**Product**
A flanged MPO fibre optic adapter. It is a passive panel socket that holds two multi-fibre cable plugs face to face.

**Who needs it and why**
Installers of patch panels and cassettes. They fit adapters by the hundred, often before the cables arrive, and swap single ones later among live neighbours.

**Goals**
- Fits into and comes out of the panel without tools, with neighbours left in place. Two screws are optional.
- Both ports arrive closed against dust and are opened by hand.
- Plugs enter one way up only, both keys on the same side.

**Volume**
- 500,000 a year.

**Must mate with**
- Panel: cutout 15 x 10 mm, thickness 1.6 to 1.7 mm.
- Screws: two M2 at 20 mm centres.
- Plugs, to IEC 61754-7-1:
  - guide 9.6 to 9.7 mm across its arcs by 5.0 to 5.1 mm
  - keyway 3.4 to 3.6 mm wide, passage 5.7 to 5.9 mm high over it
  - mouth at least 12.6 x 7.8 mm
  - two latch tabs per port: gap 8.54 to 8.74 mm, width 2.4 to 2.6 mm, length up to 1.39 mm, bevels 45 to 50 degrees
  - latching point 8.2 to 8.4 mm from the adapter's centre
  - outside of latches up to 12.2 mm, with 0.53 mm for each to open; a plug opens each by about 0.45 mm and then closes its sleeve over them

**Size limits**
- 40 mm long with the ports closed.
- 28 mm wide over the flange.
- No higher than the cutout, so that rows can sit close.

**Loads and duty**
- Ferrule springs press with up to 11.8 N for good.
- A brief 40 N pull on one cable comes on top. The adapter must also stay in the panel under it without screws.
- Mating and unmating take 30 N at most.
- 200 matings.

**Environment**
- Indoors, -40 to +85 °C. Dust, no water.
- UL 94 V-0 for plastics that stay in a cabled adapter.

# The design

**What the plugs demand**

The fibres are aligned by one plug's pins in the other plug's holes, so the adapter only has to bring the plugs onto one axis and hold them together. The worst load is at one port: 11.8 N from the ferrule spring plus a 40 N pull, 51.8 N on two tabs, or 25.9 N each. The other port sees 5.9 N a tab, permanently.

I bevel the tabs at 45 degrees, the least allowed, so 25.9 N along the axis also pushes a tab outward with about 25.9 N. The plug's sleeve takes that once it has closed over the tab. My latches have to open easily and carry the axial force; they need not resist the wedging alone.

**Getting the latches into the body**

The simplest body would be one moulding with its latch arms included. It can't leave the tool: the guide is 9.625 mm wide, the tabs stand 8.64 mm apart, and there is a pair at each end, so the guide's core is trapped both ways. Two half-shells would free the core, but then a weld seam would run through a guide that has only 0.1 mm of tolerance in each direction.

So I keep the guide as one bore through a single housing and make the latches separately. Four identical inserts slide in from the ports, heel first. Each is a flat frame, 1.45 mm thick, with one arm cut free in it. It is symmetrical top to bottom, so one moulding serves all four places.

Something must now stop 25.9 N from pulling an insert out again. A snap hook on the heel would need a second flexing limb, under load for good. Instead, a cover closes the housing from above and carries four wedge keys. Each key drops outside the insert's neck, between the heel and the housing, over the full height of the heel. The force passes from the heel across the key into the housing, and the cover's weld carries none of it. The heel bears on the key over about 0.3 by 6 mm, so 25.9 / 1.8 = 14 MPa.

The keys also set the latching point at 8.3 mm. Each insert has 0.075 mm of end play, so the key can pass the heel without stretching the insert, which would bow it and open its tab. An entering plug can push the insert back to 8.225 mm, still in range.

The keyway goes in the lower face, away from the cover. Above, the cover's recess would leave only 0.65 mm over it. Below, about 1.1 mm remains even under the groove for the panel clip.

**The latch arm**

The arm is 2.5 mm wide and runs from x = 2.6 mm to the tab at 8.3 mm. It tapers from 1.25 mm at the root to 1.05 mm, then thins further into the tab. With a rigid root, opening it by 0.45 mm strains it by 1.5 x 1.25 x 0.45 / 5.7² = 2.6%. Glass-filled resin would be near breaking. Unfilled PPSU yields at about 7%, is tough and is available as V-0. The thinnest section, about 0.94 by 2.5 mm, sees 25.9 / 2.35 = 11 MPa of direct tension; bending comes on top, up to 25.9 x 0.97 / 0.37 = 68 MPa if the sleeve takes only the outward push. Together that passes PPSU's yield of about 70 MPa, so the sleeve's share has to be worked out before release.

**Holding on to the panel**

The body is 14.8 by 9.6 mm in a 15 by 10 mm cutout. Between the inserts' sockets and the outside there is 1.05 mm of wall. A moulded snap arm 0.5 mm thick, with 0.47 mm of travel, would leave 0.08 mm. A steel clip of 0.2 mm strip lies in a recess 0.25 mm deep and leaves 0.8 mm.

The clip is a U round the bottom and both sides, with a flared tongue on each side. The tongues measure 15.76 mm across, so each catches 0.38 mm behind the cutout's edge. Pressed down to the recess floor they measure 14.81 mm and pass with 0.19 mm to spare. Their ends stand 1.94 mm from the ears. With the clip dragged forward and the tongues flat, about 1.86 mm remains, so they still clear a 1.7 mm panel and spring out.

A barb in each leg's window takes the thrust: 20 N a side on about 0.59 mm² is 34 MPa, which glass-filled PBT can bear: it breaks at about 120 MPa, or half that at +85 °C.

The ears are 4 mm thick and 25 mm across. That leaves 1.2 mm outside the 2.6 mm screw holes.

**Dust plugs**

Each port gets a polyethylene plug. Its hollow nose fills the guide with about 0.06 mm a side, and its plate covers the mouth. The tabs rest on the slope of its neck, held open by 0.08 mm each, and so draw the plate onto the port. A dished, ribbed grip gives the fingers a hold.

**Making 500,000 a year**

- **Housing:** injection moulded in V-0 PBT-GF30. A core from above forms the cover's recess and wells; slides form the ports, ear holes and side recesses. The guide stays parallel for 5.5 mm each way from the middle, then opens by 0.025 mm a side.
- **Cover:** the same resin, so that it welds. Its rim overlaps a step in the housing by 0.2 mm over a height of 0.55 mm, which melts as an ultrasonic shear joint.
- **Inserts:** moulded in two plates with one slide. The gate is on the heel, so no weld line falls in the arm. The heels stop 0.2 mm short of centre, which leaves room for the gate stubs.
- **Clip:** extra-hard 301 strip from a progressive die, stress relieved and tumbled. Bends across the grain have an inside radius of 0.8 mm, four thicknesses.
- **Dust plugs:** moulded, parted along the grip, with a slide for the hollow nose.

The M2 screws are bought by the installer.

**Assembly**

Push two inserts into each end until their cheeks meet the notch floors. Lower the cover's keys astride the heels and weld. Push the clip on from below, tongues toward the ears. Gauge both ports, then fit the dust plugs.

**Check against the brief**

The model still lacks the changes called for below: redrawn tongues with a release in reach, thinner arm roots, tab bevels off their limit and shorter lugs.

*Size:* met. 36.2 mm long with the plugs in (limit 40), 25 mm over the ears (28), 9.6 mm high (10).

*Guide, keyway and mouth:* met as drawn, with the guide's scatter to be tested. With a middle of 9.65 by 5.05 mm, the guide's drafted outer ends would reach 9.70 and 5.10 mm, exactly the upper limits, and gauging would reject about half the housings. So the middle is 9.625 by 5.025 mm and the ends are 9.675 by 5.075 mm, which leaves 0.025 mm at both limits. That is tight for a glass-filled resin, so the middle and the ends both need gauging, and the first housings must show that they keep within it. The keyway is 3.5 to 3.55 mm wide and the passage 5.76 to 5.81 mm high. Both keyways lie on the same side. The mouth is 12.7 by 7.85 mm.

*Latches:* met as drawn, but not with moulding scatter. The gap is 8.64 mm, or 8.59 to 8.69 mm with the inserts' side play. Tabs are 2.5 mm wide and 1.3 mm long, with 45 degree bevels. The latching point lies at 8.225 to 8.3 mm. The arms measure 12.15 mm outside at their roots, or 12.2 mm with the side play, which is right at the limit. The bevels are at theirs too, so the roots must be thinner and the bevels nearer the middle of their range. The arms have room for the full 0.53 mm.

*Panel and screws:* the cutout, both panel thicknesses and the 20 mm centres are met: 14.8 x 9.6 mm passes the cutout, a 1.7 mm panel leaves the toes about 0.16 mm, and the 2.6 mm holes take M2.

*Fitting and removal without tools:* removal is not met with ears touching; the rest is to be tested. The tongues must be squeezed behind the panel, and with ears touching there is only about 9 mm between neighbouring clips. A fingertip is thicker than that, so the redrawn tongues need a release that fingers can reach.

*Tongue stress:* not met by the sum, and to be tested. With a rigid root, 0.53 mm of travel at the tip, down to the recess floor, gives 1.5 x 190,000 x 0.2 x 0.53 / 4.06² = 1,830 MPa, above the strip's 1,275 MPa proof stress. I rely on the band behind the slits to flex and share the strain. That would have to take off 30% of the stress, which I can't show. Before release the tongues must be redrawn to stay below the proof stress and still hold 20 N each. Length alone won't do it: at this travel the sum asks for 4.9 mm, and from the toe to the clip's rear edge there is only 5.0 mm, band included. Less travel means less catch behind the panel, and thinner strip buckles sooner, so the three have to be worked out together. First articles must show that no set remains.

*11.8 N for good, and the 40 N pull:* to be tested. The latches depend on the plug's sleeve being closed. In the panel, the pull presses the flared toes outward, further behind the cutout's edge.

*Mating force and 200 matings:* to be tested. I estimate 6 N to open each arm, so the pair takes about 12 N along the axis before friction. With 11.8 N from the ferrule spring, little of the 30 N is left. Friction of 0.2 on the bevels makes the 12 N 18 N and the total 29.8 N, so the thinner roots are needed here too.

*Temperature:* to be tested. Polypropylene turns brittle in the cold and would make the dust plugs the weak piece at -40 °C. They are moulded in high-density polyethylene, which stays tough there; its grip at +85 °C has to be tested.

*V-0:* the housing, cover and inserts are in V-0 resins; the rating has to be confirmed at their thinnest walls. Beside the cover's lugs the housing's rim is only 0.33 mm thick for about 1 mm, which is also a filling risk. The lugs must be shortened to clear the clip's recess.

*Dust:* closed by plugs and cover, without a gasket. A 0.075 mm seam can open at each cheek, behind the arms and outside the guide. To be tested, as is opening by hand: a plug takes about 11 N to pull, before friction.

design.py (build123d, millimetres) builds the pieces and their assembly, and ends with product, the parts list, where each made piece names the folder of its shop programs. Its other words: bodies: what moves as one, the first standing still; joins: how the copies of a body hold; joints: a tree, each at 0 in the pose drawn; holds_by: the pair that keeps a setting, or hand, or load; flexible: thin and springy; stops: copies that meet at the end of a range; followers: pushed along until they touch; order: each copy with the way it comes from, and how far; show: about six seconds of the product at work; comes_out: pulls right out; limbs: a latch, tab or flap that bends as part of its piece; yearly: how many are made in a year; spec: the ratings, loads, sizes and flows of such a product; tools: tool points with their payload.

FILE: design.py
"""Flanged MPO adapter, type B, with panel clip and two dust plugs. Each piece has the plug axis as its x axis."""
from math import cos, radians, sin, tan

from build123d import *


DRAFT = 0.5
SLOPE = tan(radians(DRAFT))
PLAY, CLIP_PLAY, SNUG = 0.075, 0.05, 0.025  # a side: between mouldings, at the clip's cut edges, and round the latch inserts

# Housing
CUTOUT, PANEL = [15, 10], [1.6, 1.7]  # MPO footprint, wider than the SC one
LENGTH, WIDTH, HEIGHT, EDGE = 20.2, 14.8, 9.6, 0.15
END, SIDE, TOP = LENGTH / 2, WIDTH / 2, HEIGHT / 2
EAR_SPAN, EAR_THICK, EAR_CHAMFER = 25, 4, 2
HOLE_PITCH, HOLE_D = 20, 2.6  # clearance for M2, ISO 273 coarse
RECESS, RELIEF_X, RELIEF_L = 0.25, 5.6, 3.6
DIMPLE_X, DIMPLE_Z, DIMPLE_D, DIMPLE_DEPTH = 3.1, 3.6, 1.8, 0.1
LIP_H, LIP_LEAD = 0.1, 0.4  # low and bevelled, so that the clip's shoulders pass without a set
BARB_L, BARB_RAMP, BOW = 0.55, 1.5, 0.15

# Port: MPO adapter, IEC 61754-7-1
MOUTH_D, MOUTH_H, MOUTH_FLOOR = 12.7, 7.85, 8.25
GUIDE_D, GUIDE_H, LEAD_IN = 9.625, 5.025, 0.25  # with the relief, 0.025 inside both of the standard's limits
LAND, LAND_RELIEF = 5.5, 0.025
KEYWAY_W, KEYWAY_FLOOR = 3.5, 3.25
DATUM, TAB_GAP, TAB_FLAT, TAB_L, TIP_D = 8.3, 8.64, 0.8, 1.3, 10.74

# Latch insert, on the +y side of its port
CHEEK_L, CHEEK_H = 1.05, 6.6  # no thinner than the resin fills
FRAME_Y, FRAME_T, FRAME_H = 4.825, 1.45, 6
HEAD_L, HEAD_T, HEAD_H = 2.9, 1.55, 7.6
HEEL, HEEL_FACE, HEEL_FILLET = 0.2, 1.2, 0.1  # the gates' stubs stand free between two heels
GROOVE_END, NECK_T = 2.25, 1.05
ARM_W, ARM_SLIT = 2.5, 0.7
ROOT_T, KNEE_T, END_T = 1.25, 1.05, 0.85  # the arm's taper
ARM_ROOT, ARM_SLOT = GROOVE_END + ARM_SLIT / 2, ARM_W + 2 * ARM_SLIT
TIP_RAMP_L, TIP_RAMP_H = 0.6, 0.35
ARM_SWING = 5.3  # degrees, 0.53 at the tab

# Cover
COVER_L, COVER_W, COVER_T, SEAM = 14.5, 12.1, 0.8, 0.1
LUG_L, LUG_SPAN = 6.8, 13.5  # wide enough to carry the keys
UNDERSIDE = TOP - COVER_T
KEY_END, KEY_T, KEY_L, KEY_LEAD = 2.1, 0.85, 7.3, 0.2
WELD_W, WELD_H, FLASH = 0.2, 0.55, 0.1  # the shear joint's interference and height, and the gap for its melt

# Panel clip
STRIP = 0.2  # SUS301-EH, proof stress 1275 MPa or more
BEND_R, TONGUE_R = 4 * STRIP, 8 * STRIP  # for hard strip, across and along its grain
CLIP_X, LEG_L, LEG_H, BRIDGE_L, CORNER_R = -5.7, 6.5, 7.1, 3.4, 0.2
CLIP_W, CLIP_DROP = WIDTH - 2 * RECESS, TOP - RECESS - CLIP_PLAY  # inside the U
SLIT, SLIT_START, SLIT_END = 0.6, -2.3, 2.75  # from the middle of the leg; three thicknesses wide
TONGUE_BEND, TONGUE_W, RAMP, FLARE, TOE = -1.8, 3, 3.2, 9.5, 0.4  # the toes spring out behind the thickest panel
WINDOW_H, TONGUE_END = TONGUE_W + 2 * SLIT, TONGUE_BEND + RAMP * cos(radians(FLARE)) + TOE
TONGUE_SWING = 8.5  # degrees, until the toe meets the floor of the recess

# Dust plug, from the face that lies on the housing
PLATE_T, PLATE_W, PLATE_H = 1.5, 14.2, 9.2
GRIP_END, GRIP_W, GRIP_T = 8, 9.6, 5.2
WAIST_X, WAIST_T, DISH_R = 3.3, 2, 6.4
RIBS, RIB_L, RIB_R, RIB_H = 3, 8, 0.4, 0.15
RIB_FIRST, RIB_STEP = 20, 7  # degrees round the dish
NOSE_L, NOSE_D, NOSE_H, NECK_D, NOSE_WALL = 9, 9.5, 4.9, 8.5, 0.9  # as an MPO plug's nose
PRELOAD = 0.08  # by which the seated plug holds each tab open
PLUG_TRAVEL = 12

CORNER = (Align.MIN, Align.MIN, Align.CENTER)


def flatted(d, h, start, end, taper=0):
    """The MPO section, a circle with two flats, along x; it narrows from start to end by taper."""
    with BuildPart(mode=Mode.PRIVATE) as bar:
        with BuildSketch():
            Circle(d / 2)
            Rectangle(2 * d, h, mode=Mode.INTERSECT)
        extrude(amount=abs(end - start), taper=taper)
    return Plane((start, 0, 0), x_dir=(0, end - start, 0), z_dir=(end - start, 0, 0)) * bar.part


def guide_wall(half):
    """From the axis to one wall of the guide: parallel from the middle outward, then drafted, with a lead-in at the mouth."""
    relief = half + LAND_RELIEF
    with BuildSketch(mode=Mode.PRIVATE) as profile:
        Polygon((0, 0), (MOUTH_FLOOR, 0), (MOUTH_FLOOR, relief + LEAD_IN), (MOUTH_FLOOR - LEAD_IN, relief), (LAND, half), (0, half), align=None)
    return profile.sketch


def mouth():
    lead_in = flatted(MOUTH_D + 2 * LEAD_IN, MOUTH_H + 2 * LEAD_IN, END, END - 2 * LEAD_IN, 45)
    return flatted(MOUTH_D, MOUTH_H, MOUTH_FLOOR, END) + lead_in


def head(grow=0):
    """The outer end of a latch insert: it rises from the frame at 45 degrees, to pass round the mouth."""
    start, low, high = END - HEAD_L - 3 * grow, FRAME_H / 2 + grow, HEAD_H / 2 + grow
    with BuildPart(mode=Mode.PRIVATE) as block:
        with BuildSketch(Plane.XZ.offset(-FRAME_Y - FRAME_T / 2)):
            Polygon((start, 0), (END, 0), (END, high), (start + high - low, high), (start, low), align=None)
            mirror(about=Plane.XZ)
        extrude(amount=HEAD_T / 2 + grow, both=True)
    return block.part


def port_room():
    """The room in one end of the housing."""
    with BuildPart(mode=Mode.PRIVATE) as keyway:
        extrude(guide_wall(KEYWAY_W / 2), amount=TOP)
        mirror(about=Plane.XZ)
        extrude(Plane.XZ * guide_wall(KEYWAY_FLOOR), amount=SIDE, both=True, mode=Mode.INTERSECT)
    with BuildPart(mode=Mode.PRIVATE) as room:
        # guide for a plug's nose, open to the arms at both sides, with the keyway beneath
        extrude(Plane.XZ * guide_wall(GUIDE_H / 2), amount=SIDE, both=True)
        mirror(about=Plane.XY)
        revolve(guide_wall(GUIDE_D / 2), axis=Axis.X, mode=Mode.INTERSECT)
        Box(MOUTH_FLOOR, 2 * FRAME_Y + FRAME_T, ARM_SLOT, align=(Align.MIN, Align.CENTER, Align.CENTER))
        add(keyway.part, rotation=(180, 0, 0))
        add(mouth())
        # a channel for each latch insert, drafted from its snug inner end, and a socket for its head
        grow = 2 * (SNUG + (END - HEAD_L - KEY_END) * SLOPE)
        with BuildSketch(Plane.YZ.offset(END - HEAD_L)):
            with GridLocations(2 * FRAME_Y + FRAME_T, 0, 2, 1):
                Rectangle(FRAME_T + grow, FRAME_H + grow)
        extrude(amount=KEY_END - LEAD_IN + HEAD_L - END, taper=DRAFT)
        add(head(SNUG))
        add(head(SNUG), rotation=(180, 0, 0))
    return room.part


def cover_outline(grow=0):
    with BuildSketch(mode=Mode.PRIVATE) as outline:
        Rectangle(COVER_L + 2 * grow, COVER_W + 2 * grow)
        Rectangle(LUG_L + 2 * grow, LUG_SPAN + 2 * grow)
    return outline.sketch


def keys(play=0):
    """Four wedges under the cover, square toward the heels and drafted on their other faces."""
    with BuildPart(mode=Mode.PRIVATE) as wedges:
        with BuildSketch(Plane.XY.offset(UNDERSIDE)):
            with GridLocations(0, LUG_SPAN - KEY_T, 1, 2):
                Rectangle(2 * KEY_END, KEY_T)
        extrude(amount=-KEY_L, taper=DRAFT)
        Box(2 * (HEEL_FACE - play), WIDTH, HEIGHT, mode=Mode.SUBTRACT)
    return wedges.part


def cover_room():
    """The room in the housing's top."""
    inner, outer = FRAME_Y - PLAY - SNUG, FRAME_Y + FRAME_T + PLAY + SNUG
    with BuildPart(mode=Mode.PRIVATE) as room:
        # ways for the keys, with play on the side that bears no load, and a well on each side for two heels
        add(keys(PLAY))
        extrude(room.faces().group_by(Axis.Z)[-1], amount=COVER_T)
        with BuildSketch(Plane.XY.offset(UNDERSIDE)):
            with GridLocations(0, inner + outer, 1, 2):
                Rectangle(2 * KEY_END, outer - inner)
        extrude(amount=-KEY_L, taper=DRAFT)
        # the recess steps in all round, and the cover's rim melts into the step
        extrude(Plane.XY.offset(TOP) * cover_outline(PLAY), amount=WELD_H - COVER_T)
        extrude(Plane.XY.offset(TOP) * cover_outline(-WELD_W), amount=-COVER_T - FLASH)
    return room.part


def channel(grow=0):
    """The room inside the clip's U, across x."""
    with BuildSketch(mode=Mode.PRIVATE) as section:
        with Locations((0, LEG_H / 2)):
            Rectangle(CLIP_W + 2 * grow, CLIP_DROP + grow + LEG_H / 2, align=(Align.CENTER, Align.MAX))
        fillet(section.vertices().group_by(Axis.Y)[0], BEND_R + grow)
    return section.sketch


def make_housing():
    root, tip = EAR_THICK / 2, EAR_THICK / 2 - (EAR_SPAN / 2 - SIDE) * SLOPE
    floor, lip, shoulder, catch = CLIP_W / 2, CLIP_W / 2 + LIP_H, -LEG_H / 2 - CLIP_PLAY, WINDOW_H / 2 - CLIP_PLAY
    with BuildPart() as housing:
        Box(LENGTH, WIDTH, HEIGHT)
        chamfer(housing.edges(), EDGE)

        # ears
        with BuildSketch():
            Polygon((-root, 0), (root, 0), (root, SIDE), (tip, EAR_SPAN / 2), (-tip, EAR_SPAN / 2), (-root, SIDE), align=None)
            mirror(about=Plane.XZ)
        extrude(amount=TOP, both=True)
        corners = housing.edges().filter_by(Axis.X).group_by(Axis.Y)
        chamfer(corners[0] + corners[-1], EAR_CHAMFER)
        with BuildSketch(Plane.YZ):
            with GridLocations(HOLE_PITCH, 0, 2, 1):
                Circle(HOLE_D / 2)
        extrude(amount=EAR_THICK, both=True, mode=Mode.SUBTRACT)

        # two ports with one guide through both, and the cover's recess
        with PolarLocations(0, 2):
            add(port_room(), mode=Mode.SUBTRACT)
        add(cover_room(), mode=Mode.SUBTRACT)
        # notches for the inserts' cheeks, with end play, so that the keys set the latch datum and stretch no insert
        with GridLocations(LENGTH, 0, 2, 1):
            Box(2 * (CHEEK_L + PLAY), WIDTH, CHEEK_H + 2 * SNUG, mode=Mode.SUBTRACT)

        # recesses for the clip's legs, above lips that spread and carry them
        with BuildSketch(Plane.YZ.offset(CHEEK_L - END)):
            Polygon((floor, TOP), (floor, shoulder), (lip, shoulder), (lip, LIP_LEAD - TOP), (lip - LIP_LEAD, -TOP),
                    (SIDE, -TOP), (SIDE, TOP), align=None)
            mirror(about=Plane.YZ)
        extrude(amount=END - CHEEK_L + CLIP_X + LEG_L / 2 + CLIP_PLAY, mode=Mode.SUBTRACT)
        # in each leg's window: a barb that catches the leg, takes its thrust and centres the body in the cutout
        with BuildSketch(Plane.YZ.offset(CLIP_X + SLIT_END - CLIP_PLAY)):
            Polygon((floor, catch), (floor, -BARB_RAMP), (SIDE, 0), (SIDE, catch), align=None)
            mirror(about=Plane.YZ)
        extrude(amount=-BARB_L)
        # groove in which the clip's bridge lies sunk, with room to bow as the legs spread
        with BuildSketch(Plane.YZ.offset(CLIP_X)):
            with Locations((0, -LEG_H / 2)):
                Rectangle(WIDTH, TOP, align=(Align.CENTER, Align.MAX))
            with Locations((0, BOW)):
                add(channel(), mode=Mode.SUBTRACT)
        extrude(amount=BRIDGE_L / 2 + CLIP_PLAY, both=True, mode=Mode.SUBTRACT)

        # shallow relief in the lower half of each side wall
        with Locations((RELIEF_X, 0, -TOP)), GridLocations(0, WIDTH, 1, 2):
            Box(RELIEF_L, 2 * RECESS, HEIGHT, mode=Mode.SUBTRACT)
        # round dimple beside the near ear
        with BuildSketch(Plane.XZ.offset(SIDE)):
            with Locations((DIMPLE_X, DIMPLE_Z)):
                Circle(DIMPLE_D / 2)
        extrude(amount=-DIMPLE_DEPTH, mode=Mode.SUBTRACT)
    return housing.part


def make_cover():
    with BuildPart() as cover:
        with BuildSketch(Plane.XY.offset(TOP)):
            add(cover_outline())
        extrude(amount=-COVER_T)
        chamfer(cover.edges().group_by(Axis.Z)[-1], SEAM)
        # four wedge keys pass outside the inserts' necks, and stand between a heel and the housing over the heel's whole height
        add(keys())
        chamfer(cover.edges().group_by(Axis.Z)[0], KEY_LEAD)
    return cover.part


def latch_arm():
    """A tapered cantilever. It ends in a tab with a ramp on its back, by which the plug's sleeve closes and covers it."""
    tab, back, tip = TAB_GAP / 2, TIP_D / 2, DATUM + TAB_L
    with BuildPart(mode=Mode.PRIVATE) as arm:
        # the tab follows the plug's round side and is bevelled 45 degrees both ways
        with BuildSketch():
            Polygon((DATUM + tab - back, back), (DATUM, tab), (DATUM + TAB_FLAT, tab), (tip, tab + TAB_L - TAB_FLAT),
                    (tip, back - TIP_RAMP_H), (tip - TIP_RAMP_L, back), align=None)
        revolve(axis=Axis.X)
        Box(END, SIDE, ARM_W, align=CORNER, mode=Mode.INTERSECT)
        with BuildSketch():
            with Locations((0, FRAME_Y)):
                Polygon((ARM_ROOT, 0), (MOUTH_FLOOR, 0), (MOUTH_FLOOR, END_T), (END - HEAD_L, KNEE_T), (ARM_ROOT, ROOT_T), align=None)
        extrude(amount=ARM_W / 2, both=True)
    return arm.part


def make_latch_insert():
    with BuildPart() as insert:
        # a flat frame from the heel to the head
        with Locations((HEEL, FRAME_Y)):
            Box(END - HEEL, FRAME_T, FRAME_H, align=CORNER)
        chamfer(insert.edges().group_by(Axis.X)[0], EDGE)
        add(head())
        # the cheek closes the side of the mouth
        with Locations((END - CHEEK_L, FRAME_Y)):
            Box(CHEEK_L, SIDE - FRAME_Y, CHEEK_H, align=CORNER)
        add(mouth(), mode=Mode.SUBTRACT)
        # the arm stands free between slits with round ends
        with BuildSketch(Plane.XZ):
            with Locations((ARM_ROOT, 0)):
                Rectangle(END - CHEEK_L - ARM_ROOT, ARM_SLOT, align=(Align.MIN, Align.CENTER))
                with GridLocations(0, ARM_W + ARM_SLIT, 1, 2):
                    Circle(ARM_SLIT / 2)
        extrude(amount=-SIDE, mode=Mode.SUBTRACT)
        # groove for a key of the cover
        with BuildSketch():
            with Locations((HEEL_FACE, FRAME_Y + NECK_T)):
                RectangleRounded(GROOVE_END - HEEL_FACE, KEY_T, HEEL_FILLET, align=Align.MIN)
        extrude(amount=TOP, both=True, mode=Mode.SUBTRACT)
        add(latch_arm())
    return insert.part


def make_panel_clip():
    y = (CLIP_W + STRIP) / 2
    toe = Vector(TONGUE_END, y + RAMP * sin(radians(FLARE)))
    with BuildPart() as clip:
        with BuildSketch(Plane.YZ):
            add(channel(STRIP))
            add(channel(), mode=Mode.SUBTRACT)
        extrude(amount=LEG_L / 2, both=True)
        # windowed legs on a narrower bridge
        with BuildSketch(Plane.XZ):
            RectangleRounded(LEG_L, LEG_H, CORNER_R)
            Rectangle(BRIDGE_L, HEIGHT, align=(Align.CENTER, Align.MAX))
            with Locations((SLIT_START, 0)):
                Rectangle(SLIT_END - SLIT_START, WINDOW_H, align=(Align.MIN, Align.CENTER), mode=Mode.SUBTRACT)
                with GridLocations(0, TONGUE_W + SLIT, 1, 2):
                    Circle(SLIT / 2, mode=Mode.SUBTRACT)
        extrude(amount=WIDTH, both=True, mode=Mode.INTERSECT)
        # the tongues flare toward the ears, and their toes stand square behind the panel;
        # pressed in, each rocks on its bend, and its flat root and the band behind the slits share the strain
        with BuildSketch():
            with BuildLine():
                FilletPolyline((SLIT_START, y), (TONGUE_BEND, y), toe - (TOE, 0), toe, radius=TONGUE_R + STRIP / 2)
            trace(line_width=STRIP)
            mirror(about=Plane.XZ)
        extrude(amount=TONGUE_W / 2, both=True)
    return clip.part


def nose_hollow():
    return flatted(NECK_D - 2 * NOSE_WALL, NOSE_H - 2 * NOSE_WALL, -NOSE_L, 0, DRAFT)


def make_dust_plug():
    ridge = (NOSE_D - NECK_D) / 2
    neck = END - DATUM - (TAB_GAP - NECK_D) / 2 - PRELOAD
    dish = (WAIST_X, WAIST_T / 2 + DISH_R)
    with BuildPart() as plug:
        # hollow nose, which fills the guide; the tabs press on the slope of its neck and draw the plate onto the port
        with BuildSketch():
            Polygon((PLATE_T / 2, 0), (PLATE_T / 2, NECK_D / 2), (-neck, NECK_D / 2), (-neck - ridge, NOSE_D / 2),
                    (2 * ridge - NOSE_L, NOSE_D / 2), (-NOSE_L, NECK_D / 2), (-NOSE_L, 0), align=None)
        revolve(axis=Axis.X)
        Box(LENGTH, WIDTH, NOSE_H, mode=Mode.INTERSECT)
        # plate
        with BuildSketch():
            Rectangle(PLATE_T, PLATE_W, align=(Align.MIN, Align.CENTER))
        extrude(amount=PLATE_H / 2, both=True, taper=DRAFT)
        add(nose_hollow(), mode=Mode.SUBTRACT)
        # grip, dished and ribbed on both faces
        with BuildSketch(Plane.XZ):
            with Locations((GRIP_END, 0)):
                Rectangle(GRIP_END - PLATE_T / 2, GRIP_T / 2, align=(Align.MAX, Align.MIN))
            with Locations(dish):
                Circle(DISH_R, mode=Mode.SUBTRACT)
            mirror(about=Plane.XZ)
        extrude(amount=GRIP_W / 2, both=True)
        with BuildSketch(Plane.XZ):
            with Locations(dish), PolarLocations(DISH_R + RIB_R - RIB_H, RIBS, RIB_FIRST - 90, RIBS * RIB_STEP):
                Circle(RIB_R)
            mirror(about=Plane.XZ)
        extrude(amount=RIB_L / 2, both=True)
    return plug.part


if __name__ == "__main__":
    insert, dust_plug = make_latch_insert(), make_dust_plug()
    front, rear = Location((0, 0, TOP)), Location((0, 0, TOP), (0, 0, 180))
    assembly = Compound(children=[
        front * make_housing(),  # Housing-1
        front * make_cover(),  # Cover-1
        front * insert,  # Latch insert-1
        rear * insert,  # Latch insert-2
        front * Rot(180, 0, 0) * insert,  # Latch insert-3
        rear * Rot(180, 0, 0) * insert,  # Latch insert-4
        front * Pos(CLIP_X, 0) * make_panel_clip(),  # Panel clip-1
        front * Pos(END, 0) * dust_plug,  # Dust plug-1
        rear * Pos(END, 0) * dust_plug,  # Dust plug-2
    ])

PORTS = (("front", 1, 1), ("rear", 2, -1))  # name, copy, the way that the port faces along x
SIDES = (("left", 1), ("right", -1))
INSERTS = [(f"Latch insert-{n + 1 - s}", f"{port} {side} latch", n, way, s) for port, n, way in PORTS for side, s in SIDES]
BLACK = "#1e1e24 plastic"
FERRULE_N, PULL_N, MATING_N = 11.8, 40, 30


def limb_box(x0, x1, y0, y1, width, side):
    low, high = sorted((side * y0, side * y1))
    return [[x0, low, -width / 2 - PLAY], [x1, high, width / 2 + PLAY]]


latches = [{"name": latch, "of": copy, "box": limb_box(ARM_ROOT, END, TAB_GAP / 2 - LEAD_IN, FRAME_Y + ROOT_T + PLAY, ARM_W, 1),
            "at": [way * ARM_ROOT, way * s * (FRAME_Y + ROOT_T / 2), TOP], "axis": [0, 0, s], "range": [0, ARM_SWING]}
           for copy, latch, _, way, s in INSERTS]
tongues = [{"name": f"{side} tongue", "of": "Panel clip-1",
            "box": limb_box(SLIT_START, TONGUE_END + PLAY, CLIP_W / 2 - PLAY, EAR_SPAN / 2, TONGUE_W, s),
            "at": [CLIP_X + TONGUE_BEND, s * (CLIP_W + STRIP) / 2, TOP], "axis": [0, 0, -s], "range": [0, TONGUE_SWING]}
           for side, s in SIDES]

product = {
    "name": "Flanged MPO fibre optic adapter, type B",
    "yearly": 500000,
    "pieces": {
        "Housing": {"folder": "housing", "material": "PBT-GF30 V0", "finish": BLACK},
        "Cover": {"folder": "cover", "material": "PBT-GF30 V0", "finish": BLACK},
        "Latch insert": {"folder": "latch_insert", "material": "PPSU", "finish": "#9a9aa0 plastic"},
        "Panel clip": {"folder": "panel_clip", "material": "stainless spring steel 301", "finish": "stainless steel", "flexible": True},
        "Dust plug": {"folder": "dust_plug", "material": "HDPE", "finish": BLACK},
    },
    "bodies": {"adapter": ["Housing-1"], "front plug": ["Dust plug-1"], "rear plug": ["Dust plug-2"]},
    "joins": [["Cover-1", "Housing-1", "weld"],  # ultrasonic shear joint round the rim, drawn as moulded: 0.2 into the step that it melts
              ["Panel clip-1", "Housing-1", "snap"]],
    "joints": [{"name": f"{port} plug", "type": "slide", "on": "adapter", "moves": f"{port} plug", "at": [way * END, 0, TOP],
                "axis": [way, 0, 0], "range": [0, PLUG_TRAVEL], "comes_out": True, "holds_by": [f"Dust plug-{n}", f"Latch insert-{n}"]}
               for port, n, way in PORTS],
    "stops": [{"joint": f"{port} plug", "at": 0, "between": [f"Dust plug-{n}", "Housing-1"]} for port, n, _ in PORTS]
             + [{"joint": f"{side} tongue", "at": TONGUE_SWING, "between": [f"{side} tongue", "Housing-1"]} for side, _ in SIDES],
    "limbs": latches + tongues,
    "followers": [{"joint": latch, "between": [latch, f"Dust plug-{n}"], "toward": -1} for _, latch, n, _, _ in INSERTS],

    "order": [{"put": ["Housing-1"]},
              {"put": ["Latch insert-1", "Latch insert-3"], "from": [1, 0, 0], "travel": 12},
              {"put": ["Latch insert-2", "Latch insert-4"], "from": [-1, 0, 0], "travel": 12},
              {"put": ["Cover-1"], "from": [0, 0, 1], "travel": 10},
              {"put": ["Panel clip-1"], "from": [0, 0, -1], "travel": 10},
              {"put": ["Dust plug-1"], "from": [1, 0, 0], "travel": 10},
              {"put": ["Dust plug-2"], "from": [-1, 0, 0], "travel": 10}],
    "show": [{"move": {"left tongue": TONGUE_SWING, "right tongue": TONGUE_SWING}, "seconds": 0.8},
             {"move": {"left tongue": 0, "right tongue": 0}, "seconds": 0.3},
             {"move": {"rear plug": PLUG_TRAVEL}, "seconds": 1.5},
             {"move": {"front plug": PLUG_TRAVEL}, "seconds": 1.5},
             {"move": {"rear plug": 0, "front plug": 0}, "seconds": 2}],

    "spec": {
        "size": [2 * (END + GRIP_END), EAR_SPAN, HEIGHT], "grams": 4, "cutout": CUTOUT, "panel": PANEL,
        "mates": [["Housing-1", "MPO adapter"], ["Housing-1", f"holes {HOLE_PITCH}"]],
        "swap": {"pull": [1, 0, 0], "grip": "Housing-1", "release": "left tongue", "tools": False},  # both tongues are squeezed
        # on each tab: half of the ferrule spring's force and of a pull on the cable, at one port; the spring's alone, at the other
        "loads": [*({"on": copy, "newtons": (FERRULE_N + PULL_N * (way > 0)) / 2, "way": [way, 0, 0],
                     "at": [way * DATUM, way * s * TAB_GAP / 2, TOP]} for copy, _, _, way, s in INSERTS),
                  # on each toe: half of that pull, when the clip alone holds the adapter in the panel
                  *({"on": "Panel clip-1", "newtons": PULL_N / 2, "way": [-1, 0, 0],
                     "at": [CLIP_X + TONGUE_END, s * (CUTOUT[0] + STRIP) / 2, TOP]} for _, s in SIDES),
                  {"on": "Housing-1", "newtons": MATING_N, "way": [-1, 0, 0]}],
    },
}
